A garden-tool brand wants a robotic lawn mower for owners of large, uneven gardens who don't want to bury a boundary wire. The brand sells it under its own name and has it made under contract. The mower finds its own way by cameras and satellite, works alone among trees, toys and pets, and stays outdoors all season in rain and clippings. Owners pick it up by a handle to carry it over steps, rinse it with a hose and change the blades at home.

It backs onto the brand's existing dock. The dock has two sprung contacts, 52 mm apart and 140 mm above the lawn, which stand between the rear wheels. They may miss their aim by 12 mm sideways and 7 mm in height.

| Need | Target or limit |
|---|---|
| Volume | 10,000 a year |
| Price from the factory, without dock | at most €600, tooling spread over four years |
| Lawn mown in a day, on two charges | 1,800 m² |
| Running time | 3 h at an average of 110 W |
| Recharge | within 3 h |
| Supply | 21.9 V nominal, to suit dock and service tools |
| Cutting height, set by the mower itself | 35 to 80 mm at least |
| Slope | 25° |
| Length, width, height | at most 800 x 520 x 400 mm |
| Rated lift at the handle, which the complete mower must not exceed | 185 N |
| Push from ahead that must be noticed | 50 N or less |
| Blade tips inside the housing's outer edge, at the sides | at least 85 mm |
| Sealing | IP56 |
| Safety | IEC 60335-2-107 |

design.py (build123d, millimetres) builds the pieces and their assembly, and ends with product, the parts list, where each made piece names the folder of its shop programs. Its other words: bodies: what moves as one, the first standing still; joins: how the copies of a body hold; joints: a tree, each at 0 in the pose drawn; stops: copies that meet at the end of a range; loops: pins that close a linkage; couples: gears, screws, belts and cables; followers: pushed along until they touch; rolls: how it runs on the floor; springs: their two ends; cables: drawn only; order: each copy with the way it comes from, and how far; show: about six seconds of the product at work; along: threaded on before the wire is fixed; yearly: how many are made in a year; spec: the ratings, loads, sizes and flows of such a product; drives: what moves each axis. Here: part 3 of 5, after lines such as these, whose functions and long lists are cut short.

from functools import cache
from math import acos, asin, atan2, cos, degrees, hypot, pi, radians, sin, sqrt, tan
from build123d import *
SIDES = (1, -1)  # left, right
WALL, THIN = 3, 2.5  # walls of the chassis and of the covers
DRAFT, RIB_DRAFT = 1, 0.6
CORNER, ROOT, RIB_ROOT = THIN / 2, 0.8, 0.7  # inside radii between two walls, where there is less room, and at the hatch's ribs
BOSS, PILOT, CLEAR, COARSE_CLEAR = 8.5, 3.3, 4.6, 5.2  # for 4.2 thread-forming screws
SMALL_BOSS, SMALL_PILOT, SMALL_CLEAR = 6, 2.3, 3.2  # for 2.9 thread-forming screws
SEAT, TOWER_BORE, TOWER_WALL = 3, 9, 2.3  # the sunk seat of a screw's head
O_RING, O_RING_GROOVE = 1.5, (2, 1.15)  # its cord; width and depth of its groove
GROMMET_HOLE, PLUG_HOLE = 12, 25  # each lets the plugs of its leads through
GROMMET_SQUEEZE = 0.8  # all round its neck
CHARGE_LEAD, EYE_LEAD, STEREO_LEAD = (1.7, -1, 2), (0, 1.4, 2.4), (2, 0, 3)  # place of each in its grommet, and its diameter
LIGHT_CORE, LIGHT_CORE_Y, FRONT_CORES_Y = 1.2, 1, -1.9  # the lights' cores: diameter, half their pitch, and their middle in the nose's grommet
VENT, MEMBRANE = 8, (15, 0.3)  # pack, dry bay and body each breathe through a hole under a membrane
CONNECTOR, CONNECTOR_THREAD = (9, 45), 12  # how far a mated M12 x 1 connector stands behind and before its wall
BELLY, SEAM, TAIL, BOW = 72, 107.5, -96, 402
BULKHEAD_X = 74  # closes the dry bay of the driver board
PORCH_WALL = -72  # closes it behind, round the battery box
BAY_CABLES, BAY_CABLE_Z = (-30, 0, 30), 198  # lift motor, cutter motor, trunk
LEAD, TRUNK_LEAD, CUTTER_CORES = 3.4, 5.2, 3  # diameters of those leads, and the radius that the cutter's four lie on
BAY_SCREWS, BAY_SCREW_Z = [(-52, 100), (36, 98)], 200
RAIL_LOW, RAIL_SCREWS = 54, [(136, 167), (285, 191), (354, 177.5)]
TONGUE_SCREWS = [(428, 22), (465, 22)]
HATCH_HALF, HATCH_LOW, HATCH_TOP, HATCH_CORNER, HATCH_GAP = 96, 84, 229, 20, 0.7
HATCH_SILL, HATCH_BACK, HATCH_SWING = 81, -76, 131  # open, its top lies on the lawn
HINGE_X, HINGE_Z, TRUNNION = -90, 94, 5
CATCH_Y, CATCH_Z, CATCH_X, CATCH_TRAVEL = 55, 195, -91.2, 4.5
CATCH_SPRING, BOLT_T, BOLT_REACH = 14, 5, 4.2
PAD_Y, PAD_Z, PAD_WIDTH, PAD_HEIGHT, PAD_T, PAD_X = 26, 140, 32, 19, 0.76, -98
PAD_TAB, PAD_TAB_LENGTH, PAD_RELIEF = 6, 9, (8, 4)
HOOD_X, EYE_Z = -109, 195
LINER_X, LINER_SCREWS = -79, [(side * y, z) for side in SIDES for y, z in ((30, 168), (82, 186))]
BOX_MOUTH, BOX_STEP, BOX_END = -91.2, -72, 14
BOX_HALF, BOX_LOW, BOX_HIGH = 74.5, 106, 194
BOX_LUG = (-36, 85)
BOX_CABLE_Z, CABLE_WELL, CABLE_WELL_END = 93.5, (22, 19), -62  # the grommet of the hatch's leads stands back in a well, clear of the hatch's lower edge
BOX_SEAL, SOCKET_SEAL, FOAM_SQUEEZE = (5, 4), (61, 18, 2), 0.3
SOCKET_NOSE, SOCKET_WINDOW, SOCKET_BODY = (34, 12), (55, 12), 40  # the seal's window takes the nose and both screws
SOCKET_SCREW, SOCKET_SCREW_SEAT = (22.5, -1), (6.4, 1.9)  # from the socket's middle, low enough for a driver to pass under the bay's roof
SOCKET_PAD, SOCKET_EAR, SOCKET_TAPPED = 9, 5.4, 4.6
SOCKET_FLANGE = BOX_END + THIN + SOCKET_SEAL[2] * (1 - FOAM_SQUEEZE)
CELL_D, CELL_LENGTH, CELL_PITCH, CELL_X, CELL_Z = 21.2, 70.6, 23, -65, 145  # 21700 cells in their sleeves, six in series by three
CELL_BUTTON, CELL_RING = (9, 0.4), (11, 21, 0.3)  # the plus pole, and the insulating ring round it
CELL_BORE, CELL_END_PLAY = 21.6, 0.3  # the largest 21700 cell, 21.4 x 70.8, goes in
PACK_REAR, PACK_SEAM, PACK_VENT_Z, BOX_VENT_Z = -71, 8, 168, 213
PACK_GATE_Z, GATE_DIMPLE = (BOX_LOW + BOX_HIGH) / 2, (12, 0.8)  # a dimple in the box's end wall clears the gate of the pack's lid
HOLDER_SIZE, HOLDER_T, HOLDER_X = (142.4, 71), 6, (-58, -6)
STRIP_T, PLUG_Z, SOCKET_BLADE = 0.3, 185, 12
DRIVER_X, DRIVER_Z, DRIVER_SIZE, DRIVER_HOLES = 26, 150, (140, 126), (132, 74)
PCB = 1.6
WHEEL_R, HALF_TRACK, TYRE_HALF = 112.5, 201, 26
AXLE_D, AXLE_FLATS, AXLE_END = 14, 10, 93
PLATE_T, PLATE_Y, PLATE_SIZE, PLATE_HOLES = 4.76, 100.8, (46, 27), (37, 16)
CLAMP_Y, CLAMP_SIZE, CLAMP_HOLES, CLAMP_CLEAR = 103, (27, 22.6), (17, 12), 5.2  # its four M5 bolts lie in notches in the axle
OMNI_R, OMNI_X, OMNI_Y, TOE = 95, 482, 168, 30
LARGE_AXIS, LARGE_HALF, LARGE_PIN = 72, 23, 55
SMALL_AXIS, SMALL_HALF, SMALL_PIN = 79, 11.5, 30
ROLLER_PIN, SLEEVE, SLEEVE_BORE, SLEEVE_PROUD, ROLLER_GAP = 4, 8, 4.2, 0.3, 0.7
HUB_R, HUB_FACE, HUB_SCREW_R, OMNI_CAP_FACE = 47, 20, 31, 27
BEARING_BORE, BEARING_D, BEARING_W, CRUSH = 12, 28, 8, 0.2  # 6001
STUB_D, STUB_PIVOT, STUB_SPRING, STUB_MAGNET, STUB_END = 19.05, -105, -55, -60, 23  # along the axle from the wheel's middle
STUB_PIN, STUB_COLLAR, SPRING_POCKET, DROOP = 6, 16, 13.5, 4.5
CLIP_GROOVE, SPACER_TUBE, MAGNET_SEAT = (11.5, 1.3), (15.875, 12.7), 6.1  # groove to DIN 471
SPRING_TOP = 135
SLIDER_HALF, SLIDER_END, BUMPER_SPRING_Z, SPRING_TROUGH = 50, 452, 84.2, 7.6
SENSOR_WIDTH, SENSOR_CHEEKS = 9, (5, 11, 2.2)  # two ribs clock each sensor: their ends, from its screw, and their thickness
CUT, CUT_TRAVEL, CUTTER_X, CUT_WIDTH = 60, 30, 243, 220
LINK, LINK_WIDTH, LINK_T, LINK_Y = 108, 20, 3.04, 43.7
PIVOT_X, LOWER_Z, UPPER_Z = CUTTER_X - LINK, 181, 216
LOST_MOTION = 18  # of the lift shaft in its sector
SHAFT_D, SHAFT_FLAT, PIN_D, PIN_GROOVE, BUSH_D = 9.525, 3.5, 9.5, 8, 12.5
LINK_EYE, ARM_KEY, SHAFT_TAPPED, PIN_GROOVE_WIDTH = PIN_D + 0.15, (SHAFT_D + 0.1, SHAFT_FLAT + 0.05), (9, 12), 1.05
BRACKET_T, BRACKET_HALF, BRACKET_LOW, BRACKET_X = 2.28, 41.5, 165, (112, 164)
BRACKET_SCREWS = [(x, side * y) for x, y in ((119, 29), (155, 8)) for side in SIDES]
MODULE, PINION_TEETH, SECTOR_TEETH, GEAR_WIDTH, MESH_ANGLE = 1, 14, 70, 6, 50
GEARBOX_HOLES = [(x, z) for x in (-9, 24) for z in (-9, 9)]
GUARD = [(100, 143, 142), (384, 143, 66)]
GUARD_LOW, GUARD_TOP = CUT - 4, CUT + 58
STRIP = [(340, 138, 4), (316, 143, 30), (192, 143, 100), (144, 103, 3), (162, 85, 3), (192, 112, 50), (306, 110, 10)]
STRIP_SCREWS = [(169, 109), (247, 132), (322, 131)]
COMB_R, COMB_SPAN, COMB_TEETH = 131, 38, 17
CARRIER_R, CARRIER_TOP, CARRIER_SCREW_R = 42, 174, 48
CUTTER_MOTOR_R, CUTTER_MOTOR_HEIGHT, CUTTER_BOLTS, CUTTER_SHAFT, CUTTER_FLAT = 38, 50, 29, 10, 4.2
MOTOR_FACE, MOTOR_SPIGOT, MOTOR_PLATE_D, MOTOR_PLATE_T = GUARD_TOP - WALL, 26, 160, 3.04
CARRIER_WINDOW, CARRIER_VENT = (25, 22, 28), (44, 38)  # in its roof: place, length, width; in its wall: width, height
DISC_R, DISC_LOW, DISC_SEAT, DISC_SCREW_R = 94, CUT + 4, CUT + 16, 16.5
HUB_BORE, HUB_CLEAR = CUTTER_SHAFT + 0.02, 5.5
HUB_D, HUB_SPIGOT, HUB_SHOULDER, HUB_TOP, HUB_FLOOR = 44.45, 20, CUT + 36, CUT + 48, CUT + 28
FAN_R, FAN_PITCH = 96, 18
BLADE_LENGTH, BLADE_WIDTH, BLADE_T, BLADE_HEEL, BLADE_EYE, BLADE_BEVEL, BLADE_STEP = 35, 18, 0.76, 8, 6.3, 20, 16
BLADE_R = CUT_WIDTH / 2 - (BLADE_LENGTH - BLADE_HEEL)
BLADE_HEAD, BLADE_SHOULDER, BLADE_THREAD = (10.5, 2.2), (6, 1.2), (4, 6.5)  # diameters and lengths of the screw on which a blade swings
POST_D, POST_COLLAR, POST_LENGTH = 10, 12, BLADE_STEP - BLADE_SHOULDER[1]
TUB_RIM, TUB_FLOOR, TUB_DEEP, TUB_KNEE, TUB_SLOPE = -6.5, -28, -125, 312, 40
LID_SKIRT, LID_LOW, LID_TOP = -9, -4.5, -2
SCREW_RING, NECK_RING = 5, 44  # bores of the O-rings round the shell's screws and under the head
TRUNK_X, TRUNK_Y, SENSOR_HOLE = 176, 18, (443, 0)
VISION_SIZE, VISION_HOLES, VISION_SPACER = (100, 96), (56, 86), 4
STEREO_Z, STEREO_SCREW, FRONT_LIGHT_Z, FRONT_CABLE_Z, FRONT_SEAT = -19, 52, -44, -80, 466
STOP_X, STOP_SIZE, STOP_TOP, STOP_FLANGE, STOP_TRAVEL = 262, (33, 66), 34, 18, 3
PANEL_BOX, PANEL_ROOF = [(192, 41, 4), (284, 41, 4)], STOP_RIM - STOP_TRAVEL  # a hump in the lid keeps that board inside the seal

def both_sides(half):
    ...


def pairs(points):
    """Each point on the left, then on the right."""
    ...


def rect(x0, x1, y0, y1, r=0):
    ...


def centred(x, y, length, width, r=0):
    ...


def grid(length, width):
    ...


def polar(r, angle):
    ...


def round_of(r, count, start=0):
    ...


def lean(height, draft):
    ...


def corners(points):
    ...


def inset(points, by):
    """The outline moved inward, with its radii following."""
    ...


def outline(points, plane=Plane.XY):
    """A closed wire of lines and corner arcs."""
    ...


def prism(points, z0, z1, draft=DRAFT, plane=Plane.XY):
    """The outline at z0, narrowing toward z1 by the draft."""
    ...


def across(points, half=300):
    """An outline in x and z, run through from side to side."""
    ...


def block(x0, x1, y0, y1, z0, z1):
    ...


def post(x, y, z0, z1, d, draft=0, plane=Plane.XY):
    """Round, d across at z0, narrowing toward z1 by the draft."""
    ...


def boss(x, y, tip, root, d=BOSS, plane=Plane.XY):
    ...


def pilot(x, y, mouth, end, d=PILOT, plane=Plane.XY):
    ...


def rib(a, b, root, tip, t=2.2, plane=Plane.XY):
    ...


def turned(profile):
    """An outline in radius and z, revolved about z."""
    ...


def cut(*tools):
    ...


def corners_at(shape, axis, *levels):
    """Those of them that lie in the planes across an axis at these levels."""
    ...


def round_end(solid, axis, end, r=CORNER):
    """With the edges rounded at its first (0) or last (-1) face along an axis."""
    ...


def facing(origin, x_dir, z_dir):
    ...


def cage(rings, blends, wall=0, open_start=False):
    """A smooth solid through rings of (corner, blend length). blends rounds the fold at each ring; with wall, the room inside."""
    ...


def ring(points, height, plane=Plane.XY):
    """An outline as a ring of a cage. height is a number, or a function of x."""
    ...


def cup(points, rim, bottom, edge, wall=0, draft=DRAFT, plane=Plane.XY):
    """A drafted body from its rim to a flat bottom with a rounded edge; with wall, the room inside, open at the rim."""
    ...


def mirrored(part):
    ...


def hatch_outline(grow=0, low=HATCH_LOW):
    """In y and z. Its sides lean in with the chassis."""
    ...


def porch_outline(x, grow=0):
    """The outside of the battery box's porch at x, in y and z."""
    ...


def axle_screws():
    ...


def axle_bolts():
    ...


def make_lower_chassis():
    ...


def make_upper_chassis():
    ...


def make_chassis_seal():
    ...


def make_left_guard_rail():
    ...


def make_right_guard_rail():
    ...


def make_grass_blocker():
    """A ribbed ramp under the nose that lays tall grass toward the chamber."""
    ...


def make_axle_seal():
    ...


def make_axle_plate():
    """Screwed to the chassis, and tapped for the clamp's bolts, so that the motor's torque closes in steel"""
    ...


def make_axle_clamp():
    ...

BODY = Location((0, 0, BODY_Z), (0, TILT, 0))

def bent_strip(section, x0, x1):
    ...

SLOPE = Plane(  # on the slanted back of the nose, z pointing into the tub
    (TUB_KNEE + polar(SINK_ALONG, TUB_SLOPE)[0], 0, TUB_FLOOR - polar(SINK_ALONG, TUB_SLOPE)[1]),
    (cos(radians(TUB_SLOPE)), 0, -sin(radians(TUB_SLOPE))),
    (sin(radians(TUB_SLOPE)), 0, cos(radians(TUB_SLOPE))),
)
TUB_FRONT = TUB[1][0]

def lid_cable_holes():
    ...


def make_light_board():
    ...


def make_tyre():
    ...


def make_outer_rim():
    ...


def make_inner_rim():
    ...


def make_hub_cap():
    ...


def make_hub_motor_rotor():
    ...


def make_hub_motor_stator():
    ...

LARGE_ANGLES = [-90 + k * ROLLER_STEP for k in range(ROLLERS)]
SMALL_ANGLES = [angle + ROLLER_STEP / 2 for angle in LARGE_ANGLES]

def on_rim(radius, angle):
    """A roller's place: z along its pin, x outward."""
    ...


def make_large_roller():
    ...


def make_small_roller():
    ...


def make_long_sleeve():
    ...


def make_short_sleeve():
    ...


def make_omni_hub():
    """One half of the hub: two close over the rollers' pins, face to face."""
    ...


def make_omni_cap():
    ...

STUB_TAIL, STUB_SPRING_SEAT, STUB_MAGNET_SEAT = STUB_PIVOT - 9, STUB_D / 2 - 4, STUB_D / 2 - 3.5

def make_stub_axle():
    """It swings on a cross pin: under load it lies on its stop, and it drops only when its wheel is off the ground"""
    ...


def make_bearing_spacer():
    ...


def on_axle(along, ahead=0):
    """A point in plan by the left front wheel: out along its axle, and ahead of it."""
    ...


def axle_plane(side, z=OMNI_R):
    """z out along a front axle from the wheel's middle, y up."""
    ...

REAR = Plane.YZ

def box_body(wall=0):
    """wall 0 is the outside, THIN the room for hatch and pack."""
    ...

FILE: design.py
def cable_well(wall=0):
    """Under the pack's bay, whose floor is its roof. wall 0 is the outside, THIN the room for the leads."""
    section = inset(centred(0, BOX_CABLE_Z, *CABLE_WELL, 3), wall - THIN)
    start = BOX_STEP + THIN - wall - 1
    return round_end(prism(section, CABLE_WELL_END + THIN - wall, start, -DRAFT, REAR), Axis.X, -1, CORNER + THIN - wall)


def socket_screws():
    y, z = SOCKET_SCREW
    return [(side * y, PLUG_Z + z) for side in SIDES]


def socket_screw_seats():
    """They sink the screws' heads under the face that the pack leans on."""
    d, depth = SOCKET_SCREW_SEAT
    return [post(y, z, BOX_END + depth, BOX_END - 1, d, -DRAFT, REAR) for y, z in socket_screws()]


def trunnion_beds(reach=102):
    half = TRUNNION / 2 + 0.15
    return [prism([(BOX_MOUTH - 1, HINGE_Z - half, 0), (HINGE_X + half, HINGE_Z - half, half - 0.05), (HINGE_X + half, HINGE_Z + half, half - 0.05), (BOX_MOUTH - 1, HINGE_Z + half, 0)], side * 94, side * reach, 0, Plane.XZ) for side in SIDES]


def bolt_slots():
    return [block(BOX_MOUTH - 1, CATCH_X + BOLT_T + 0.6, y - 11, y + 11, HATCH_TOP - 2, HATCH_TOP + 6) for y in (CATCH_Y, -CATCH_Y)]


def make_battery_box():
    """It drains backward, and keeps the wet of the hatch from the dry bay."""
    seat, (lug_x, lug_y) = BOX_LOW - THIN, BOX_LUG
    bosses = [(y, DRIVER_Z + z) for y, z in grid(*DRIVER_HOLES)]
    with BuildPart() as part:
        add([box_body(), cable_well()])
        # Slotted lugs that are screwed to the lower chassis, bosses of the driver board
        add([prism(rect(*sorted((side * (BOX_HALF - 4), side * (lug_y + 7))), seat - 0.29, seat + WALL + 0.29), BOX_STEP + 1, lug_x + 6, 0.5, REAR) for side in SIDES])
        cut(box_body(THIN), cable_well(THIN), *[prism(rect(lug_x - CLEAR / 2, lug_x + 9, y - CLEAR / 2, y + CLEAR / 2, 2.2), seat - 1, seat + 5, 0) for _, y in pairs([BOX_LUG])])
        add([boss(y, z, DRIVER_X, BOX_END + 1, SMALL_BOSS, REAR) for y, z in bosses])
        cut(*[pilot(y, z, DRIVER_X, BOX_END + 1.5, SMALL_PILOT, REAR) for y, z in bosses], *trunnion_beds(), *bolt_slots())
        cut(prism(centred(0, PLUG_Z, *SOCKET_NOSE), BOX_END - 1, BOX_END + 4, 0, REAR), post(0, BOX_CABLE_Z, CABLE_WELL_END - 1, CABLE_WELL_END + 4, GROMMET_HOLE, 0, REAR))
        # The socket is screwed onto two pads inside its seal, and the dry bay breathes through a membrane behind the hatch
        add([boss(y, z, SOCKET_FLANGE, BOX_END + 1, SOCKET_PAD, REAR) for y, z in socket_screws()])
        cut(*socket_screw_seats(), *[post(y, z, BOX_END, SOCKET_FLANGE, 3.4, 0, REAR) for y, z in socket_screws()])
        cut(post(0, BOX_VENT_Z, BOX_STEP, BOX_STEP + THIN, VENT, 0, REAR))
        cut(post(0, PACK_GATE_Z, BOX_END, BOX_END + GATE_DIMPLE[1], GATE_DIMPLE[0], 45, REAR))
    return part.part


def hood(wall=0):
    foot, face = rect(-22, 22, 166, 224, 3), rect(-16.5, 16.5, EYE_Z - 17, EYE_Z + 15, 3)
    start = TAIL + 0.5 + 3 * bool(wall)
    return cage([ring(inset(foot, wall), start, REAR), ring(inset(face, 0.8 * wall), HOOD_X + wall, REAR)], [0, 0])


def catch_window(y, grow=0):
    return inset(centred(y, CATCH_Z, 24, 35, 2.5), -grow)


def pad_slots():
    return [(y, PAD_Z + side * (PAD_HEIGHT - PAD_T) / 2) for y in (PAD_Y, -PAD_Y) for side in SIDES]


def bolt_ways():
    return [prism(rect(y - 10.6, y + 10.6, HATCH_TOP - 5, HATCH_TOP + 2), CATCH_X - 0.1, HATCH_BACK + 1, -RIB_DRAFT, REAR) for y in (CATCH_Y, -CATCH_Y)]


def make_hatch():
    back, catches = TAIL + THIN, (CATCH_Y, -CATCH_Y)
    ledge = CATCH_Z - 17.5 - CATCH_SPRING
    with BuildPart() as part:
        add(prism(hatch_outline(), HINGE_X, TAIL, DRAFT, REAR))
        add(prism(hatch_outline(), HINGE_X, HATCH_BACK, 3, REAR))
        add([hood(), prism(centred(0, PAD_Z, 108, 33, 5), TAIL + 1, TAIL - 0.8, 10, REAR)] + [prism(catch_window(y, 4), TAIL + 1, TAIL - 1.2, 10, REAR) for y in catches])
        add([prism(centred(y, PAD_Z, PAD_WIDTH + 2, PAD_HEIGHT - 6, 1), TAIL, PAD_X + PAD_T, 0, REAR) for y in (PAD_Y, -PAD_Y)])
        add([post(HINGE_X, HINGE_Z, side * (HATCH_HALF - 2), side * (HATCH_HALF + 4), TRUNNION, 0, Plane.XZ) for side in SIDES])
        cut(round_end(prism([(y, z, max(r, 2)) for y, z, r in hatch_outline(-WALL)], back, HATCH_BACK + 1, -RIB_DRAFT, REAR), Axis.X, 0), hood(THIN))
        cut(prism(centred(0, EYE_Z - 1, 25, 25, 2), HOOD_X - 1, HOOD_X + 1, 5, REAR), post(0, EYE_Z, HOOD_X, HOOD_X + 4, 12.2, 0, REAR))
        # Slideways and spring ledges of the catches, bosses of the liner
        add([prism(catch_window(y, 2.2), back - 1, CATCH_X - 0.1, 0, REAR) for y in catches])
        add([rib((y + side * 16.8, ledge - 1.1), (y + side * 16.8, HATCH_TOP - 9), back - 1, LINER_X - 3, 2.2, REAR) for y in catches for side in SIDES])
        add([rib((y - 17, ledge - 1.1), (y + 17, ledge - 1.1), back - 1, LINER_X, 2.2, REAR) for y in catches] + [boss(y, z, LINER_X, back - 1, SMALL_BOSS, REAR) for y, z in LINER_SCREWS])
        # Two ribs keep the pack in its socket
        add([rib((side * 62, BOX_LOW + 12), (side * 62, PAD_Z + 8), back - 1, PACK_REAR - 0.4, 2.2, REAR) for side in SIDES])
        fillet(corners_at(part.part, Axis.X, back), RIB_ROOT)
        cut(*[prism(catch_window(y), TAIL - 2, CATCH_X, DRAFT, REAR) for y in catches], *[pilot(y, z, LINER_X, back, SMALL_PILOT, REAR) for y, z in LINER_SCREWS])
        cut(prism(centred(0, HATCH_LOW, 2 * BOX_HALF + 10, 12), HINGE_X + 2, HATCH_BACK + 1, -DRAFT, REAR))  # drains it, and lets its leads swing and the pack pass
        cut(*bolt_ways(), *[prism(centred(y, z, PAD_TAB + 0.6, 1.3), TAIL - 3, back + 1, 0, REAR) for y, z in pad_slots()])
    return part.part


def catch_cup(wall=0):
    return prism(inset(centred(0, CATCH_Z, 26, 35, 3.5), wall), CATCH_X + 1 - 2 * bool(wall), LINER_X - 0.2 - wall, DRAFT, REAR)


def make_catch():
    """A thumb in its pocket pushes the bolt down, out from behind the chassis; its shoulders stop it under the hatch's rim."""
    top, low, back = HATCH_TOP + BOLT_REACH, CATCH_Z - 17.5 - CATCH_SPRING + CATCH_TRAVEL, CATCH_X + THIN
    shoulder, nose = HATCH_TOP - WALL, CATCH_X + BOLT_T
    with BuildPart() as part:
        add(prism(rect(-15.3, 15.3, low, shoulder, 1), CATCH_X, back, 0, REAR))
        add([catch_cup(), prism(rect(-10.2, 10.2, shoulder - 2, top, 1), CATCH_X, back, 0, REAR)])
        fillet(corners_at(part.part, Axis.X, back), ROOT)
        add([rib((y, shoulder - 8), (y, top - 1), back - 1, nose, 2, REAR) for y in (-8, 0, 8)])
        cut(round_end(catch_cup(2), Axis.X, -1, 1), across([(nose + 0.1, top - BOLT_REACH - 0.1), (nose + 0.1, top + 0.1), (nose - BOLT_REACH - 0.1, top + 0.1)], 12))
        add(rib((-11.5, CATCH_Z - 8), (11.5, CATCH_Z - 8), LINER_X - 1.5, TAIL + 0.5, 2.6, REAR))
        add([rib((side * 4.3, CATCH_Z - 16.5), (side * 4.3, low + 1), back - 1, LINER_X - 2, 2, REAR) for side in SIDES])
    return part.part


LINER = rect(-88, 88, 158, 222, 14)

def make_hatch_liner():
    with BuildPart() as part:
        add(prism(LINER, LINER_X, LINER_X + 2, 0, REAR))
        cut(*[post(y, z, LINER_X, LINER_X + 2, SMALL_CLEAR, 0, REAR) for y, z in LINER_SCREWS])
    return part.part


def make_charging_pad():
    """Face on z = 0, its two solder tabs bent up."""
    half, t = PAD_HEIGHT / 2, PAD_T
    tab = [(-half, PAD_TAB_LENGTH), (-half, 0, 2 * t), (half, 0, 2 * t), (half, PAD_TAB_LENGTH), (half - t, PAD_TAB_LENGTH), (half - t, t, t), (t - half, t, t), (t - half, PAD_TAB_LENGTH)]
    with BuildPart() as part:
        with BuildSketch():
            RectangleRounded(PAD_WIDTH, PAD_HEIGHT, 2)
            with GridLocations(1, PAD_HEIGHT, 1, 2):
                Rectangle(*PAD_RELIEF, mode=Mode.SUBTRACT)
        extrude(amount=t)
        add(bent_strip(tab, -PAD_TAB / 2, PAD_TAB / 2))
    return part.part


def make_box_seal():
    width, thick = BOX_SEAL
    start = PORCH_WALL - width / 2
    with BuildPart() as part:
        add(prism(porch_outline(start, thick), start, start + width, RIB_DRAFT, REAR))
        cut(prism(porch_outline(start), start, start + width, RIB_DRAFT, REAR))
    return part.part


def make_socket_seal():
    with BuildPart() as part:
        with BuildSketch():
            RectangleRounded(*SOCKET_SEAL[:2], 2)
            Rectangle(*SOCKET_WINDOW, mode=Mode.SUBTRACT)
        extrude(amount=SOCKET_SEAL[2])
    return part.part


def cell_places():
    return [((column - 2.5) * CELL_PITCH, CELL_Z + row * CELL_PITCH) for column in range(6) for row in (-1, 0, 1)]


def pack_outline():
    return rect(0.3 - BOX_HALF, BOX_HALF - 0.3, BOX_LOW + 0.3, BOX_HIGH - 0.3, 5)


def pack_case_body(wall=0):
    return cup(pack_outline(), PACK_SEAM, PACK_REAR, 3, wall, 0.55, REAR)


def pack_ribs(root, cells, holder, top):
    """One stands before the ends of the cells, two over a holder."""
    low = CELL_Z + HOLDER_SIZE[1] / 2 + 0.1
    return [rib((-60, CELL_Z), (60, CELL_Z), root, cells, 2, REAR), *[rib((side * 62, low), (side * 62, top), root, holder, 2, REAR) for side in SIDES]]


def make_pack_case():
    with BuildPart() as part:
        add(pack_case_body())
        cut(pack_case_body(2))
        # A vent under a membrane, ribs behind the cells, and ledges round the first cell holder
        cut(post(0, PACK_VENT_Z, PACK_REAR, PACK_REAR + 2, VENT, 0, REAR))
        add(pack_ribs(PACK_REAR + 1, CELL_X - STRIP_T - CELL_END_PLAY, HOLDER_X[0] + HOLDER_T, BOX_HIGH - 2.2))
        add([rib((side * 72, z), (side * 66, z), PACK_REAR + 1, HOLDER_X[0], 2, REAR) for side in SIDES for z in (CELL_Z - CELL_PITCH / 2, CELL_Z + CELL_PITCH / 2)])
    return part.part


def pack_lid_body(wall=0):
    return cup(pack_outline(), PACK_SEAM, BOX_END, 3, wall, 2, REAR)


def make_pack_lid():
    with BuildPart() as part:
        add(pack_lid_body())
        cut(pack_lid_body(2), block(PACK_SEAM, BOX_END + 1, -13, 13, PLUG_Z - 4, PLUG_Z + 4))
        # Tongue that locates it in the case for welding
        add(prism(inset(pack_outline(), 1.6), PACK_SEAM, BOX_END - 1, DRAFT, REAR) + prism(inset(pack_outline(), 2.1), PACK_SEAM, PACK_SEAM - 2, DRAFT, REAR) - prism(inset(pack_outline(), 3.3), PACK_SEAM - 3, BOX_END, DRAFT, REAR))
        add([rib((side * 69, z), (side * 66, z), BOX_END - 1, HOLDER_X[1] + HOLDER_T, 2.2, REAR) for side in SIDES for z in (CELL_Z - CELL_PITCH / 2, CELL_Z + CELL_PITCH / 2)])
        add(pack_ribs(BOX_END - 1, CELL_X + CELL_LENGTH + STRIP_T + CELL_END_PLAY, HOLDER_X[1], BOX_HIGH - 5.5))
        fillet(corners_at(part.part, Axis.X, BOX_END - 2), ROOT)
    return part.part


def make_cell_holder():
    """The cells go in at z = 0, where each bore has a lead-in."""
    mouth = CELL_BORE / 2
    bore = turned([(0, 0), (mouth + 0.25, 0), (mouth, 0.6), (mouth - lean(HOLDER_T, RIB_DRAFT), HOLDER_T), (0, HOLDER_T)])
    with BuildPart() as part:
        add(prism(centred(0, 0, *HOLDER_SIZE, 6), 0, HOLDER_T, DRAFT))
        cut(*[bore.moved(Location((y, z - CELL_Z, 0))) for y, z in cell_places()])
        cut(*[post(i * CELL_PITCH, j * CELL_PITCH / 2, 0, HOLDER_T, 7, 0.55) for i in range(-2, 3) for j in SIDES])
    return part.part


BUS_SIZE = {"link": (CELL_PITCH + 14, 2 * CELL_PITCH + 14, 8), "end": (14, 2 * CELL_PITCH + 14, 4)}  # width, height, vent holes


def bus_strip(width, height, vent):
    with BuildPart() as part:
        with BuildSketch():
            RectangleRounded(width, height, 3)
            with GridLocations(1, CELL_PITCH, 1, 2):
                Circle(vent / 2, mode=Mode.SUBTRACT)
        extrude(amount=STRIP_T)
    return part.part


def make_cell_link():
    return bus_strip(*BUS_SIZE["link"])


def make_cell_terminal():
    return bus_strip(*BUS_SIZE["end"])


# ---------------------------------------------------------------- height lift

PINION_X, PINION_Z = (a + b for a, b in zip((PIVOT_X, UPPER_Z), polar(MODULE * (PINION_TEETH + SECTOR_TEETH) / 2, MESH_ANGLE)))
CHEEK = [(BRACKET_X[0], BRACKET_LOW, 0), (BRACKET_X[1], BRACKET_LOW, 0), (BRACKET_X[1], 205, 10), (PINION_X + 33, 230, 6), (PINION_X + 33, PINION_Z + 16, 5), (PINION_X - 18, PINION_Z + 16, 5), (BRACKET_X[0], UPPER_Z + 8, 10)]
CHEEK_HOLES = [(PIVOT_X, LOWER_Z, BUSH_D), (PIVOT_X, UPPER_Z, BUSH_D), (PINION_X, PINION_Z, 9), *[(PINION_X + x, PINION_Z + z, 3.4) for x, z in GEARBOX_HOLES]]
GEAR_Y = LINK_Y + LINK_T
SHAFT_ENDS = (0.1 - GEAR_Y, GEAR_Y + GEAR_WIDTH + 0.3)


def make_lift_bracket():
    out, t = BRACKET_HALF, BRACKET_T
    with BuildPart() as part:
        add(bent_strip([(-out, 280), (-out, BRACKET_LOW, 2 * t), (out, BRACKET_LOW, 2 * t), (out, 280), (out - t, 280), (out - t, BRACKET_LOW + t, t), (t - out, BRACKET_LOW + t, t), (t - out, 280)], 100, 210))
        add(across(CHEEK), mode=Mode.INTERSECT)
        cut(*[post(x, z, -50, 50, d, 0, Plane.XZ) for x, z, d in CHEEK_HOLES], *[post(x, y, BRACKET_LOW, BRACKET_LOW + t, CLEAR) for x, y in BRACKET_SCREWS])
    return part.part


def d_hole(d, flat, z0, z1):
    return post(0, 0, z0, z1, d) - block(-d, d, flat, d, min(z0, z1) - 1, max(z0, z1) + 1)


def lift_link(keyed):
    with BuildPart() as part:
        with BuildSketch():
            with Locations((LINK / 2, 0)):
                SlotCenterToCenter(LINK, LINK_WIDTH)
        extrude(amount=LINK_T)
        cut(post(LINK, 0, 0, LINK_T, LINK_EYE), d_hole(*ARM_KEY, 0, LINK_T) if keyed else post(0, 0, 0, LINK_T, LINK_EYE))
    return part.part


def make_lift_arm():
    return lift_link(True)


def make_lift_link():
    return lift_link(False)


def make_lift_shaft():
    """z runs to the right; the sector sits on that end."""
    (left, right), (thread, drilled) = SHAFT_ENDS, SHAFT_TAPPED
    with BuildPart() as part:
        add(post(0, 0, left, right, SHAFT_D))
        cut(block(-6, 6, SHAFT_FLAT, 6, left, -LINK_Y), block(-6, 6, SHAFT_FLAT, 6, LINK_Y, right))
        cut(*[turned([(0, end), (2, end), (2, end + inward * thread), (1.65, end + inward * thread), (1.65, end + inward * (drilled - 1)), (0, end + inward * drilled)]) for end, inward in ((left, 1), (right, -1))])
    return part.part


PIN_GRIP = 2 * GEAR_Y + 0.2


def pin_profile(grooved=True):
    r, root, land = PIN_D / 2, PIN_GROOVE / 2, PIN_GRIP + PIN_GROOVE_WIDTH
    groove = [(r, PIN_GRIP), (root, PIN_GRIP), (root, land), (r, land)] if grooved else []
    return [(0, -3), (6.6, -3), (7, -2.6), (7, 0), (r, 0), *groove, (r, PIN_GRIP + 2.5), (r - 0.8, PIN_GRIP + 3.3), (0, PIN_GRIP + 3.3)]


def make_link_pin():
    with BuildPart() as part:
        add(turned(pin_profile()))
    return part.part


def make_pivot_bush():
    flange = LINK_Y - BRACKET_HALF - 0.15
    with BuildPart() as part:
        add(turned([(SHAFT_D / 2 + 0.1, -3), (BUSH_D / 2 - 0.3, -3), (BUSH_D / 2 + 0.045, -2.4), (BUSH_D / 2 + 0.045, 0), (8, 0), (8, flange), (SHAFT_D / 2 + 0.1, flange)]))
    return part.part


def involute_teeth(teeth, middles, addendum=1.0):
    """Edges of teeth of 20 degrees, from root to root, centred on the given angles."""
    pitch = MODULE * teeth / 2
    base, root, tip = pitch * cos(radians(20)), pitch - 1.25 * MODULE, pitch + addendum * MODULE
    roll = lambda r: degrees(tan(acos(min(base / r, 1))) - acos(min(base / r, 1)))
    half = lambda r: degrees((pi * MODULE / 2 - 0.08) / (2 * pitch)) + roll(pitch) - roll(r)
    start = max(base, root)
    flanks = []
    for middle in middles:
        for way, radii in ((-1, (start, (start + tip) / 2, tip)), (1, (tip, (start + tip) / 2, start))):
            flank = [Edge.make_three_point_arc(*[polar(r, middle + way * half(r)) for r in radii])]
            if root < base:
                ends = polar(root, middle + way * half(base)), polar(base, middle + way * half(base))
                flank = [Edge.make_line(*ends), *flank] if way < 0 else [*flank, Edge.make_line(*ends[::-1])]
            flanks.append(flank)
    return flanks


def closed_face(runs):
    return Face(Wire([edge for _, run, following in corners(runs) for edge in (*run, Edge.make_line(run[-1] @ 1, following[0] @ 0))]))


def make_lift_pinion():
    with BuildPart() as part:
        extrude(closed_face(involute_teeth(PINION_TEETH, [MESH_ANGLE + 180 + (k + 0.5) * 360 / PINION_TEETH for k in range(PINION_TEETH)])), GEAR_WIDTH, (0, 0, 1))
        cut(d_hole(6.04, 2.52, 0, GEAR_WIDTH))
    return part.part


def make_lift_sector():
    """Its bore only bears the deck up: the shaft can turn on ahead of it, so that the deck rides over a bump."""
    teeth = involute_teeth(SECTOR_TEETH, [MESH_ANGLE + k * 360 / SECTOR_TEETH for k in range(-5, 6)], 0.85)
    heel = [Edge.make_three_point_arc(*[polar(10, MESH_ANGLE + a) for a in (100, 180, 260)])]
    with BuildPart() as part:
        extrude(closed_face([*teeth, heel]), GEAR_WIDTH, (0, 0, 1))
        cut(*[d_hole(SHAFT_D + 0.1, SHAFT_FLAT, 0, GEAR_WIDTH).rotate(Axis.Z, turn) for turn in (0, LOST_MOTION)])
    return part.part


def make_lift_motor():
    """Worm gear motor with encoder; its face on z = 0, the output at the origin."""
    with BuildPart() as part:
        add(prism(rect(-15, 31, -16, 16, 3), 0, -26, 0))
        add([post(0, -13, 31, 62, 24.4, 0, Plane.YZ), post(0, -13, 62, 68, 22, 0, Plane.YZ), post(0, 0, 0, 2, 8.6)])
        cut(post(0, 0, -20, 2, 6.1), *[post(x, y, 0, -7, 3) for x, y in GEARBOX_HOLES])
    return part.part


def make_lift_motor_shaft():
    end = GEAR_Y + GEAR_WIDTH - BRACKET_HALF + BRACKET_T
    with BuildPart() as part:
        add(post(0, 0, -19.9, end, 6))
        cut(block(-4, 4, 2.5, 4, end - GEAR_WIDTH, end))
    return part.part


# ---------------------------------------------------------------- cutting chamber


def guard_body(wall=0):
    plan = both_sides(GUARD)
    levels = [(GUARD_LOW, 0), (GUARD_LOW + 32, 0.8), (GUARD_TOP, 36), (GUARD_TOP, 48)]
    return cage([ring(inset(plan, by), z) for z, by in levels], [0, 6, (9, 12), 0], wall, open_start=True)


def guard_gates(reach=10):
    """Grass comes in under the front lip, and leaves through the comb."""
    return [prism(rect(346, GUARD[1][0] + reach, -150, 150), GUARD_LOW - 1, GUARD_LOW + 12, 3), prism(rect(GUARD[0][0] - reach, 140, -72, 72), GUARD_LOW - 1, GUARD_LOW + 26, 3)]


def comb_screws():
    return [(CUTTER_X + x, y) for x, y in pairs([polar(COMB_R, 180 - COMB_SPAN)])]


def about_cutter(r, count, start=0):
    return [(CUTTER_X + x, y) for x, y in round_of(r, count, start)]


def guard_boss_cores(d=5.4):
    """They hollow the bosses from above, down to the ends of the screws' holes"""
    return [post(x, y, GUARD_LOW + 15, GUARD_TOP, d, -0.55) for x, y in pairs(STRIP_SCREWS) + comb_screws()]


def make_blade_guard():
    inside, feet = guard_body(WALL / 2), pairs(STRIP_SCREWS) + comb_screws()
    with BuildPart() as part:
        add(guard_body())
        cut(guard_body(WALL), *guard_gates())
        add([boss(x, y, GUARD_LOW, 105) & inside for x, y in feet])
        add([rib((368, y), (385, y), 110, GUARD_LOW + 13, 2.8) & inside for y in range(-75, 76, 25)])
        cut(*[pilot(x, y, GUARD_LOW, GUARD_LOW + 16) for x, y in feet], *guard_boss_cores(), post(CUTTER_X, 0, GUARD_TOP - 4, GUARD_TOP, 2 * CUTTER_MOTOR_R + 0.6))
        cut(*[post(x, y, GUARD_TOP - 4, GUARD_TOP, CLEAR) for x, y in about_cutter(CARRIER_SCREW_R, 4, 45)])
    return part.part


def motor_plate_holes():
    """x, y and diameter."""
    return [(0, 0, MOTOR_SPIGOT + 0.2), *[(x, y, 5.4) for x, y in round_of(CUTTER_BOLTS, 4)], *[(x, y, CLEAR) for x, y in round_of(CARRIER_SCREW_R, 4, 45)]]


def make_motor_plate():
    """The cutter motor is bolted to it. It lies under the chamber's roof, in the fan's wind, and sheds the motor's heat at 1 W/K"""
    with BuildPart() as part:
        with BuildSketch():
            Circle(MOTOR_PLATE_D / 2)
            for x, y, d in motor_plate_holes():
                with Locations((x, y)):
                    Circle(d / 2, mode=Mode.SUBTRACT)
        extrude(amount=MOTOR_PLATE_T)
    return part.part


@cache
def make_left_safety_strip():
    slots = [(x, 126, 0, 22) for x in (205, 219, 233, 262, 276, 290, 304)] + [(187, 119, 35, 13), (157, 98.5, 42, 12)]
    with BuildPart() as part:
        add(prism(STRIP, GUARD_LOW - WALL, GUARD_LOW, 0))
        with BuildSketch(Plane.XY.offset(GUARD_LOW)):
            for x, y, turn, length in slots:
                with Locations((x, y)):
                    RectangleRounded(7, length, 2, rotation=turn)
            with Locations(*STRIP_SCREWS):
                Circle(CLEAR / 2)
        extrude(amount=-WALL, mode=Mode.SUBTRACT)
    return part.part


def make_right_safety_strip():
    return mirrored(make_left_safety_strip())


def make_grass_comb():
    """Two rows of teeth on a curved bar: one closes the chamber's gate, one rakes the lawn."""
    low, here = GUARD_LOW - WALL, Location((CUTTER_X, 0, 0))
    bar = Solid.revolve(Face(outline(rect(COMB_R - 6.5, COMB_R + 6.5, low, GUARD_LOW), Plane.XZ)), 2 * COMB_SPAN + 6, Axis.Z).rotate(Axis.Z, 177 - COMB_SPAN)
    angles = [180 + (k - (COMB_TEETH - 1) / 2) * 3.7 for k in range(COMB_TEETH)]
    with BuildPart() as part:
        add(bar.moved(here))
        add([rib(polar(COMB_R - 5.5, a), polar(COMB_R + 0.5, a), low + 1, GUARD_LOW + 24, 3.6).moved(here) for a in angles])
        add([rib(polar(COMB_R + 1, a), polar(COMB_R + 5.8, a), low + 1, low - 14, 2.6).moved(here) for a in angles])
        cut(*[post(x, y, low, GUARD_LOW, CLEAR) for x, y in comb_screws()])
    return part.part


def carrier_body(wall=0):
    return turned([(0, GUARD_TOP - bool(wall)), (CARRIER_R + 0.2 - wall, GUARD_TOP - bool(wall)), (CARRIER_R - 0.5 - wall, CARRIER_TOP - wall, 4.5 - wall), (0, CARRIER_TOP - wall)]).moved(Location((CUTTER_X, 0, 0)))


def carrier_vents():
    """Air goes in at the foot of the wall, ahead and behind."""
    width, height = CARRIER_VENT
    return prism(centred(CUTTER_X, 0, 2 * CARRIER_R + 10, width), GUARD_TOP - 1, GUARD_TOP + height, 3)


def carrier_pin_holes(reach=50):
    return [post(CUTTER_X, z, side * 36, side * reach, PIN_D + 0.2, 0, Plane.XZ) for z in (LOWER_Z, UPPER_Z) for side in SIDES]


def make_motor_carrier():
    """A cage over the cutter motor that hangs the chamber on the links"""
    ear = across([(CUTTER_X - 12, GUARD_TOP, 0), (CUTTER_X + 12, GUARD_TOP, 0), (CUTTER_X + 10, UPPER_Z + 10, 8), (CUTTER_X - 10, UPPER_Z + 10, 8)])
    screws = about_cutter(CARRIER_SCREW_R, 4, 45)
    with BuildPart() as part:
        add(carrier_body())
        add([prism(rect(CUTTER_X - 30, CUTTER_X + 30, *sorted((side * 38.6, side * (LINK_Y + 0.4)))), GUARD_TOP, UPPER_Z + 11, 0.55) & ear for side in SIDES])
        add([rib((CUTTER_X + side * 8.5, -41), (CUTTER_X + side * 8.5, 41), CARRIER_TOP - 2, LOWER_Z + 16, 2.6) for side in SIDES])
        add([post(x, y, GUARD_TOP, GUARD_TOP + 16, BOSS + 0.4, RIB_DRAFT) for x, y in screws])
        add([rib(a, b, GUARD_TOP, GUARD_TOP + 15, 2.6) for a, b in zip(about_cutter(CARRIER_R - 2, 4, 45), about_cutter(CARRIER_SCREW_R - 3, 4, 45))])
        cut(carrier_body(THIN), *carrier_pin_holes(), *[pilot(x, y, GUARD_TOP, GUARD_TOP + 14) for x, y in screws], carrier_vents())
        # It leaves by two windows in the roof; the motor's leads pass the rear one with their plugs on
        cut(*[prism(centred(CUTTER_X + side * CARRIER_WINDOW[0], 0, *CARRIER_WINDOW[1:], 8), CARRIER_TOP - THIN - 1, CARRIER_TOP + 1, -DRAFT) for side in SIDES])
        fillet(corners_at(part.part, Axis.Z, CARRIER_TOP), CORNER)
    return part.part


def make_cutter_motor():
    """Its face on z = 0."""
    with BuildPart() as part:
        add(turned([(0, -WALL), (MOTOR_SPIGOT / 2, -WALL, 0.5), (MOTOR_SPIGOT / 2, 0), (CUTTER_MOTOR_R, 0, 1), (CUTTER_MOTOR_R, CUTTER_MOTOR_HEIGHT - 3, 3), (16, CUTTER_MOTOR_HEIGHT - 3), (15, CUTTER_MOTOR_HEIGHT), (0, CUTTER_MOTOR_HEIGHT)]))
        cut(post(0, 0, -WALL, CUTTER_MOTOR_HEIGHT - 3, CUTTER_SHAFT + 0.1), post(0, 0, 11, 40, 44), *[post(x, y, 0, 10, 5) for x, y in round_of(CUTTER_BOLTS, 4)])
    return part.part


def make_cutter_rotor():
    end, r = HUB_FLOOR - MOTOR_FACE, CUTTER_SHAFT / 2
    with BuildPart() as part:
        add([turned([(0, end), (r - 0.5, end), (r, end + 0.5), (r, CUTTER_MOTOR_HEIGHT - 3.2), (0, CUTTER_MOTOR_HEIGHT - 3.2)]), post(0, 0, 11.3, 39.7, 43)])
        cut(block(CUTTER_FLAT, 6, -5, 5, end, HUB_TOP - MOTOR_FACE), post(0, 0, end, end + 12, 5))
    return part.part


def disc_screws():
    return round_of(DISC_SCREW_R, 3, 60)


def make_cutter_hub():
    with BuildPart() as part:
        add(turned([(HUB_CLEAR / 2, DISC_SEAT), (HUB_SPIGOT / 2 - 0.5, DISC_SEAT), (HUB_SPIGOT / 2, DISC_SEAT + 0.5), (HUB_SPIGOT / 2, HUB_SHOULDER), (HUB_D / 2, HUB_SHOULDER), (HUB_D / 2, HUB_TOP), (HUB_BORE / 2 + 0.5, HUB_TOP), (HUB_BORE / 2, HUB_TOP - 0.5), (HUB_BORE / 2, HUB_FLOOR), (HUB_CLEAR / 2, HUB_FLOOR)]))
        cut(*[post(x, y, HUB_SHOULDER, HUB_TOP, 4) for x, y in disc_screws()], post(0, (HUB_SHOULDER + HUB_TOP) / 2, 0, HUB_D, 5, 0, Plane.YZ))
    return part.part


FAN_Z, FAN_HUB = DISC_SEAT + 12, 46


def fan_planes():
    """Each blade's own plane: x outward, pitched to lift the air as it turns clockwise from above."""
    return [Plane((0, 0, FAN_Z), (*polar(1, a), 0), (*polar(sin(radians(FAN_PITCH)), a - 90), cos(radians(FAN_PITCH)))) for a in (90, 270)]


FAN_BLADE = [(20, -5, 0), (50, -12, 80), (FAN_R, -9, 3), (FAN_R, 9, 3), (50, 12, 80), (20, 5, 0)]


def make_fan_blade():
    low = DISC_SEAT + WALL
    with BuildPart() as part:
        add([post(0, 0, FAN_Z, end, FAN_HUB, DRAFT) for end in (low, HUB_SHOULDER)])
        add([prism(FAN_BLADE, 0, way * 1.5, 25, plane) for plane in fan_planes() for way in SIDES])
        cut(turned([(12.4, low - 1), (20.4, low - 1), (20.1, HUB_SHOULDER - THIN), (12.7, HUB_SHOULDER - THIN)]))
        add([boss(x, y, low, HUB_SHOULDER - 1, 9) for x, y in disc_screws()])
        cut(post(0, 0, low, HUB_SHOULDER, HUB_SPIGOT + 0.15, -0.5), *[post(x, y, low, HUB_SHOULDER, 4.4, -0.5) for x, y in disc_screws()])
    return part.part


def disc_section(low, high):
    """The dished plate between two heights over its underside."""
    line = [(HUB_SPIGOT / 2 + 0.1, DISC_SEAT), (30, DISC_SEAT), (48, DISC_LOW), (58, DISC_LOW), (61, DISC_LOW + 2), (66, DISC_LOW + 2), (69, DISC_LOW), (DISC_R, DISC_LOW)]
    return [(r, z + low) for r, z in line] + [(r, z + high) for r, z in reversed(line)]


def make_cutter_disc():
    with BuildPart() as part:
        add(turned(disc_section(0, WALL)))
        add([boss(x, y, DISC_LOW + 9, DISC_LOW + 1, POST_D + 6) for x, y in round_of(BLADE_R, 3)])
        cut(*[post(x, y, DISC_LOW, DISC_LOW + 9, POST_D - 0.08) for x, y in round_of(BLADE_R, 3)], *[post(x, y, DISC_SEAT, DISC_SEAT + WALL, 4.4) for x, y in disc_screws()])
    return part.part


POST_LOW = CUT + BLADE_SHOULDER[1] - 0.1


def make_blade_post():
    """A knurled sleeve, tapped M4 right through. The blades swing on the shoulders of their screws, which are renewed with them."""
    bore, r, collar = BLADE_THREAD[0] / 2, POST_D / 2, DISC_LOW - POST_LOW
    with BuildPart() as part:
        add(turned([(bore, 0), (POST_COLLAR / 2, 0), (POST_COLLAR / 2, collar), (r, collar), (r, POST_LENGTH - 0.4), (r - 0.4, POST_LENGTH), (bore, POST_LENGTH)]))
    return part.part


def make_blade():
    half, bevel = BLADE_WIDTH / 2, BLADE_T / tan(radians(BLADE_BEVEL))
    with BuildPart() as part:
        with BuildSketch(Plane.YZ.offset(-BLADE_HEEL)):
            Polygon((-half, 0), (half, 0), (half - bevel, BLADE_T), (bevel - half, BLADE_T), align=None)
        extrude(amount=BLADE_LENGTH)
        Hole(BLADE_EYE / 2)
    return part.part


# ---------------------------------------------------------------- bought parts


def tapping(d, length):
    head = 1.9 * d
    with BuildPart() as part:
        add(turned([(0, -length), (0.1 * d, -length), (d / 2, 0.8 * d - length), (d / 2, 0), (head / 2, 0), (head / 2, 0.48 * d), (0.31 * head, 0.83 * d), (0, 0.83 * d)]))
        cut(*[prism(centred(0, 0, *size), d, 0.4 * d, 0) for size in ((0.9 * d, 0.2 * d), (0.2 * d, 0.9 * d))])
    return part.part


def socket_screw(d, length, button=False):
    if button:
        head = [(0.95 * d, 0), (0.95 * d, 0.1 * d), (0.8 * d, 0.33 * d), (0.42 * d, 0.55 * d), (0, 0.55 * d)]
    else:
        head = [(0.75 * d + 0.5, 0), (0.75 * d + 0.5, d, 0.3), (0, d)]
    top = head[-1][1]
    with BuildPart() as part:
        add(turned([(0, -length), (0.39 * d, -length), (d / 2, 0.12 * d - length), (d / 2, 0), *head]))
        cut(prism(round_of((0.36 if button else 0.45) * d, 6), top, top * 0.4, 0))
    return part.part


def set_screw(d, length):
    with BuildPart() as part:
        add(post(0, 0, 0, -length, d))
        cut(prism(round_of(0.29 * d, 6), 0, -3, 0))
    return part.part


def make_blade_screw():
    """The foot of its shoulder on z = 0."""
    (head, height), (shoulder, step), (d, length) = BLADE_HEAD, BLADE_SHOULDER, BLADE_THREAD
    top = step + height
    with BuildPart() as part:
        add(turned([(0, -length), (0.39 * d, -length), (d / 2, 0.12 * d - length), (d / 2, 0), (shoulder / 2, 0), (shoulder / 2, step), (head / 2, step), (head / 2, step + 0.8), (0.3 * head, top), (0, top)]))
        cut(prism(round_of(0.43 * d, 6), top, top - 2, 0))
    return part.part


def o_ring(bore):
    with BuildPart() as part:
        Torus((bore + O_RING) / 2, O_RING / 2)
    return part.part


def make_cell():
    """Its plus pole on top."""
    button, height = CELL_BUTTON
    with BuildPart() as part:
        add(turned([(0, 0), (CELL_D / 2, 0, 0.6), (CELL_D / 2, CELL_LENGTH - height, 0.6), (button / 2, CELL_LENGTH - height), (button / 2, CELL_LENGTH), (0, CELL_LENGTH)]))
    return part.part


def ring_of(bore, outside, length, z=0):
    with BuildPart() as part:
        add(post(0, 0, z, z + length, outside))
        if bore:
            cut(post(0, 0, z, z + length, bore))
    return part.part


def dowel(d, length):
    with BuildPart() as part:
        add(post(0, 0, 0, length, d))
        chamfer(part.edges().filter_by(GeomType.CIRCLE), d / 10)
    return part.part


def clip(groove, outside, t, mouth):
    with BuildPart() as part:
        add(ring_of(groove, outside, t))
        cut(block(0, outside, -mouth / 2, mouth / 2, 0, t))
    return part.part


def slab(length, width, height, holes=(), d=SMALL_CLEAR, r=0):
    with BuildPart() as part:
        add(prism(centred(0, 0, length, width, r), 0, height, 0))
        if holes:
            cut(*[post(x, y, 0, height, d) for x, y in holes])
    return part.part


def grommet(hole, *channels):
    """Its flange stands on z = 0; a barb keeps it in the wall. It is slit, and a channel (x, y, diameter) closes round each lead; the slit is left off"""
    neck = hole / 2 + GROMMET_SQUEEZE
    flange, barb = neck + 1.4, hole / 2 + 0.9
    with BuildPart() as part:
        add(turned([(0, -6), (hole / 2 - 0.4, -6), (barb, -4.5), (neck, -4.5), (neck, 0), (flange, 0), (flange, 1.5), (0, 1.5)]))
        cut(*[post(x, y, -7, 2, d) for x, y, d in channels])
    return part.part


def make_connector():
    """Mated. Its flange stands on z = 0; the O-ring under it is left off"""
    (inner, outer), neck = CONNECTOR, CONNECTOR_THREAD / 2
    with BuildPart() as part:
        add(turned([(0, -inner), (neck - 0.5, -inner), (neck, 0.5 - inner), (neck, 0), (8.5, 0), (8.5, 2), (7, 2), (7, 6), (7.5, 6), (7.5, 20), (7, 20), (7, outer - 10), (4.5, outer), (0, outer)]))
    return part.part


def make_connector_nut():
    with BuildPart() as part:
        with BuildSketch():
            RegularPolygon(7.5, 6, major_radius=False)
            Circle(CONNECTOR_THREAD / 2, mode=Mode.SUBTRACT)
        extrude(amount=-3)
    return part.part


def make_side_camera():
    """Its glass on z = 0; a collar lies behind the head's wall."""
    with BuildPart() as part:
        add(turned([(0, -22), (10, -22), (10, -4.4), (13.2, -4.4), (13.2, -2.4), (12.5, -2.4), (12.5, 0), (12, 0.5), (10.4, 0.5), (10, -0.3), (6, -0.3), (5.6, 0.2), (4.8, 0.2), (4.6, -0.2), (0, 0.6)]))
    return part.part


def make_rear_camera():
    with BuildPart() as part:
        add([prism(centred(0, 0, 22, 22, 2), 0, -14, 0), turned([(0, 0), (6, 0), (6, 1.8), (4, 2.2), (3.5, 1.6), (0, 2.2)])])
    return part.part


def make_stereo_camera():
    with BuildPart() as part:
        add(slab(2 * STEREO_SCREW + 8, 20, PCB, [(side * STEREO_SCREW, 0) for side in SIDES], r=2))
        add([prism(centred(0, 0, 90, 19, 2), PCB, 10, 0)] + [post(side * 32, 0, 10, 18, 15) for side in SIDES])
    return part.part


def make_hall_sensor():
    """Its screw at the origin, its chip toward +x."""
    with BuildPart() as part:
        add([prism(rect(-4, 15, -SENSOR_WIDTH / 2, SENSOR_WIDTH / 2, 1), 0, PCB, 0), block(8, 15, -3, 3, PCB, 4.5)])
        cut(post(0, 0, 0, PCB, SMALL_CLEAR))
    return part.part


def make_satellite_antenna():
    with BuildPart() as part:
        add([slab(56, 76, PCB, [(0, side * 34) for side in SIDES], r=12), prism(centred(0, 0, 45, 45, 6), PCB, 7.6, 0), prism(centred(0, 0, 35, 35, 5), 7.6, 11.6, 0)])
    return part.part


def make_speaker():
    with BuildPart() as part:
        add(turned([(0, 4), (8, 4), (16, 1), (16, 0), (20, 0), (20, 3), (12, 7), (12, 12), (0, 12)]))
    return part.part


def make_battery_socket():
    """Its flange has two blind inserts, so that the box takes the plug's force and the board doesn't."""
    flange = SOCKET_FLANGE - BOX_END
    with BuildPart() as part:
        add([prism(inset(centred(0, 0, *SOCKET_NOSE), 0.05), 0, flange, 0), prism(centred(0, 0, SOCKET_BODY, SOCKET_SEAL[1], 1), flange, DRIVER_X - BOX_END, 0)])
        add(prism(centred(0, 0, *SOCKET_SEAL[:2], 1), flange, flange + SOCKET_EAR, 0))
        cut(prism(centred(0, 0, 26.4, 8.4), 0, 7, 0), *[post(y, z - PLUG_Z, flange, flange + SOCKET_TAPPED, 3) for y, z in socket_screws()])
    return part.part


# ---------------------------------------------------------------- places

UP, DOWN, AHEAD, BACK, LEFT, RIGHT = [0, 0, 1], [0, 0, -1], [1, 0, 0], [-1, 0, 0], [0, 1, 0], [0, -1, 0]
FLIP = Rot(180, 0, 0)


def below(x, y, z):
    """For what goes in from underneath."""
    return Pos(x, y, z) * FLIP


def ahead(x, y, z):
    """For what faces forward."""
    return Pos(x, y, z) * REAR.location


def beside(x, y, z):
    """For what faces to the right."""
    return Pos(x, y, z) * Plane.XZ.location


def outward(side, x, y, z):
    return facing((x, side * y, z), (-side, 0, 0), (0, side, 0))


def rear_hub(side):
    return outward(side, 0, HALF_TRACK, WHEEL_R)


def front_hub(side):
    return axle_plane(side).location


def roller_places(axis, angles):
    return [front_hub(side) * on_rim(axis, angle) for side in SIDES for angle in angles]


def blade_places():
    return [Pos(x, y, CUT + layer * BLADE_STEP) * Rot(0, 0, 120 * k) for layer in (0, 1) for k, (x, y) in enumerate(about_cutter(BLADE_R, 3))]


def spot(place, x=0, y=0, z=0):
    return [round(v, 3) for v in (place * Pos(x, y, z)).position]


def way(place, x=0, y=0, z=1):
    return [round(v, 5) for v in (place * Pos(x, y, z)).position - place.position]


LARGE_PLACES, SMALL_PLACES = roller_places(LARGE_AXIS, LARGE_ANGLES), roller_places(SMALL_AXIS, SMALL_ANGLES)
CUTTER = Pos(CUTTER_X, 0, 0)
SINK = BODY * SLOPE.location
PINS = [(PIVOT_X, LOWER_Z), (CUTTER_X, LOWER_Z), (CUTTER_X, UPPER_Z)]
BAY_GROMMETS = [ahead(BULKHEAD_X, y, BAY_CABLE_Z) for y in BAY_CABLES]
GROMMETS = [
    ahead(CABLE_WELL_END + THIN, 0, BOX_CABLE_Z),
    *[BODY * Pos(x, y, LID_TOP) for x, y in lid_cable_holes()],
    BODY * ahead(TUB_FRONT - lean(FRONT_CABLE_Z - TUB_RIM + 8, DRAFT), 0, FRONT_CABLE_Z),
]
BODY_CONNECTORS = [BODY * below(TRUNK_X, TRUNK_Y, TUB_FLOOR), BODY * below(*SENSOR_HOLE, TUB_DEEP)]
# The columns face ahead and back in turn, so that the pack's plus lies on the right, as the driver board's does
CELLS = [ahead(CELL_X + CELL_LENGTH, y, z) * FLIP if k // 3 % 2 else ahead(CELL_X, y, z) for k, (y, z) in enumerate(cell_places())]

# Springs: wire, outside diameter, active coils, free and fitted length
SPRINGS = {
    "wheel": (0.8, 13, 12, 41, SPRING_TOP - OMNI_R - STUB_SPRING_SEAT),
    "bumper": (1.3, 12, 11, 62, SLIDER_END - BOW - 4.1),
    "stop": (0.7, 8.5, 6, 24, STOP_TOP - 2 - PANEL_ROOF),
    "catch": (0.5, 6, 7, 19, CATCH_SPRING),
}
WHEEL_SPRINGS = [Pos(x, y, OMNI_R + STUB_SPRING_SEAT) for x, y in pairs([on_axle(STUB_SPRING)])]

BUMPER_SPRING = ahead(SLIDER_END - SPRINGS["bumper"][-1], 0, BUMPER_SPRING_Z)
STOP_SPRING = BODY * Pos(STOP_X, 0, PANEL_ROOF)
CATCH_SPRINGS = [Pos(CATCH_X + 5.9, side * CATCH_Y, CATCH_Z - 17.5 - CATCH_SPRING) for side in SIDES]


def coil(name):
    wire, outside, *_, fitted = SPRINGS[name]
    return ring_of(outside - 2 * wire, outside, fitted)


def make_wheel_spring():
    return coil("wheel")


def make_bumper_spring():
    return coil("bumper")


def make_stop_spring():
    return coil("stop")


def make_catch_spring():
    return coil("catch")


if __name__ == "__main__":
    screw = {length: tapping(4.2, length) for length in (13, 16, 25, 32)}
    small_screw = tapping(2.9, 9.5)
    button = {size: socket_screw(*size, button=True) for size in ((3, 6), (3, 8), (3, 14), (4, 8), (5, 10))}
    magnet, cell, cell_ring, blade_screw, m5_bolt = ring_of(0, 6, 3), make_cell(), ring_of(*CELL_RING), make_blade_screw(), socket_screw(5, 20)
    screw_ring, membrane = o_ring(SCREW_RING), ring_of(0, *MEMBRANE)
    connector, connector_nut, axle_seal, axle_clamp = make_connector(), make_connector_nut(), make_axle_seal(), make_axle_clamp()
    inner_ring, outer_ring = ring_of(BEARING_BORE, 17.1, BEARING_W), ring_of(17.1, BEARING_D, BEARING_W)
    circlip, e_clip, washer, spacer = clip(CLIP_GROOVE[0], 16.4, 1, 2), clip(PIN_GROOVE, 16, 1, 6.5), ring_of(4.3, 12, 1), ring_of(3.2, 6, VISION_SPACER)
    large_pin, small_pin, stub_pin, rain_pin = dowel(ROLLER_PIN, LARGE_PIN), dowel(ROLLER_PIN, SMALL_PIN), dowel(STUB_PIN, 28), dowel(3, 16)
    axle_plate, catch, pad, holder, link, terminal = make_axle_plate(), make_catch(), make_charging_pad(), make_cell_holder(), make_cell_link(), make_cell_terminal()
    tyre, outer_rim, inner_rim, hub_cap, rotor, stator = make_tyre(), make_outer_rim(), make_inner_rim(), make_hub_cap(), make_hub_motor_rotor(), make_hub_motor_stator()
    omni_hub, omni_cap, stub, bearing_spacer, hall = make_omni_hub(), make_omni_cap(), make_stub_axle(), make_bearing_spacer(), make_hall_sensor()
    large_roller, small_roller, long_sleeve, short_sleeve = make_large_roller(), make_small_roller(), make_long_sleeve(), make_short_sleeve()
    arm, lift_link_, link_pin, bush, blade_post, blade = make_lift_arm(), make_lift_link(), make_link_pin(), make_pivot_bush(), make_blade_post(), make_blade()
    light_board, side_camera, aerial, wheel_spring, catch_spring = make_light_board(), make_side_camera(), slab(14, 70, 0.4), make_wheel_spring(), make_catch_spring()
    bearings = [front_hub(side) * Pos(0, 0, z) for side in SIDES for z in (-HUB_FACE, HUB_FACE - BEARING_W)]
    cheek = BRACKET_HALF - BRACKET_T

    assembly = Compound(children=[
        Pos() * make_lower_chassis(),  # Lower chassis-1
        Pos() * make_upper_chassis(),  # Upper chassis-1
        Pos() * make_chassis_seal(),  # Chassis seal-1
        *[below(x, y, BAY_SCREW_Z - SEAT) * screw[16] for x, y in pairs(BAY_SCREWS)],  # Chassis screw
        Pos() * make_left_guard_rail(),  # Left guard rail-1
        Pos() * make_right_guard_rail(),  # Right guard rail-1
        *[below(x, y, BELLY - SEAT) * screw[16] for x, y in pairs(RAIL_SCREWS)],  # Rail screw
        Pos() * make_grass_blocker(),  # Grass blocker-1
        *[below(x, y, BELLY - WALL) * screw[16] for x, y in pairs(TONGUE_SCREWS)],  # Tongue screw
        *[Pos(0, side * PLATE_Y, SEAM - PLATE_T) * Rot(0, 0, 90 - 90 * side) * axle_plate for side in SIDES],  # Axle plate
        *[Pos(x, y, SEAM) * screw[25] for x, y in axle_screws()],  # Axle screw
        *[Pos(0, side * CLAMP_Y, SEAM + AXLE_FLATS) * axle_clamp for side in SIDES],  # Axle clamp
        *[Pos(x, y, SEAM + AXLE_FLATS + PLATE_T) * m5_bolt for x, y in axle_bolts()],  # Axle bolt
        BAY_GROMMETS[0] * grommet(PLUG_HOLE, (0, 0, LEAD)),  # Lift grommet-1
        BAY_GROMMETS[1] * grommet(PLUG_HOLE, *[(x, y, LEAD) for x, y in round_of(CUTTER_CORES, 4, -15)]),  # Cutter grommet-1
        BAY_GROMMETS[2] * grommet(PLUG_HOLE, (0, 0, TRUNK_LEAD)),  # Trunk grommet-1
        GROMMETS[0] * grommet(GROMMET_HOLE, EYE_LEAD, *[(side * CHARGE_LEAD[0], *CHARGE_LEAD[1:]) for side in SIDES]),  # Grommet-1
        GROMMETS[1] * grommet(GROMMET_HOLE, *pairs([(0, LIGHT_CORE_Y, LIGHT_CORE)])),  # Light grommet-1
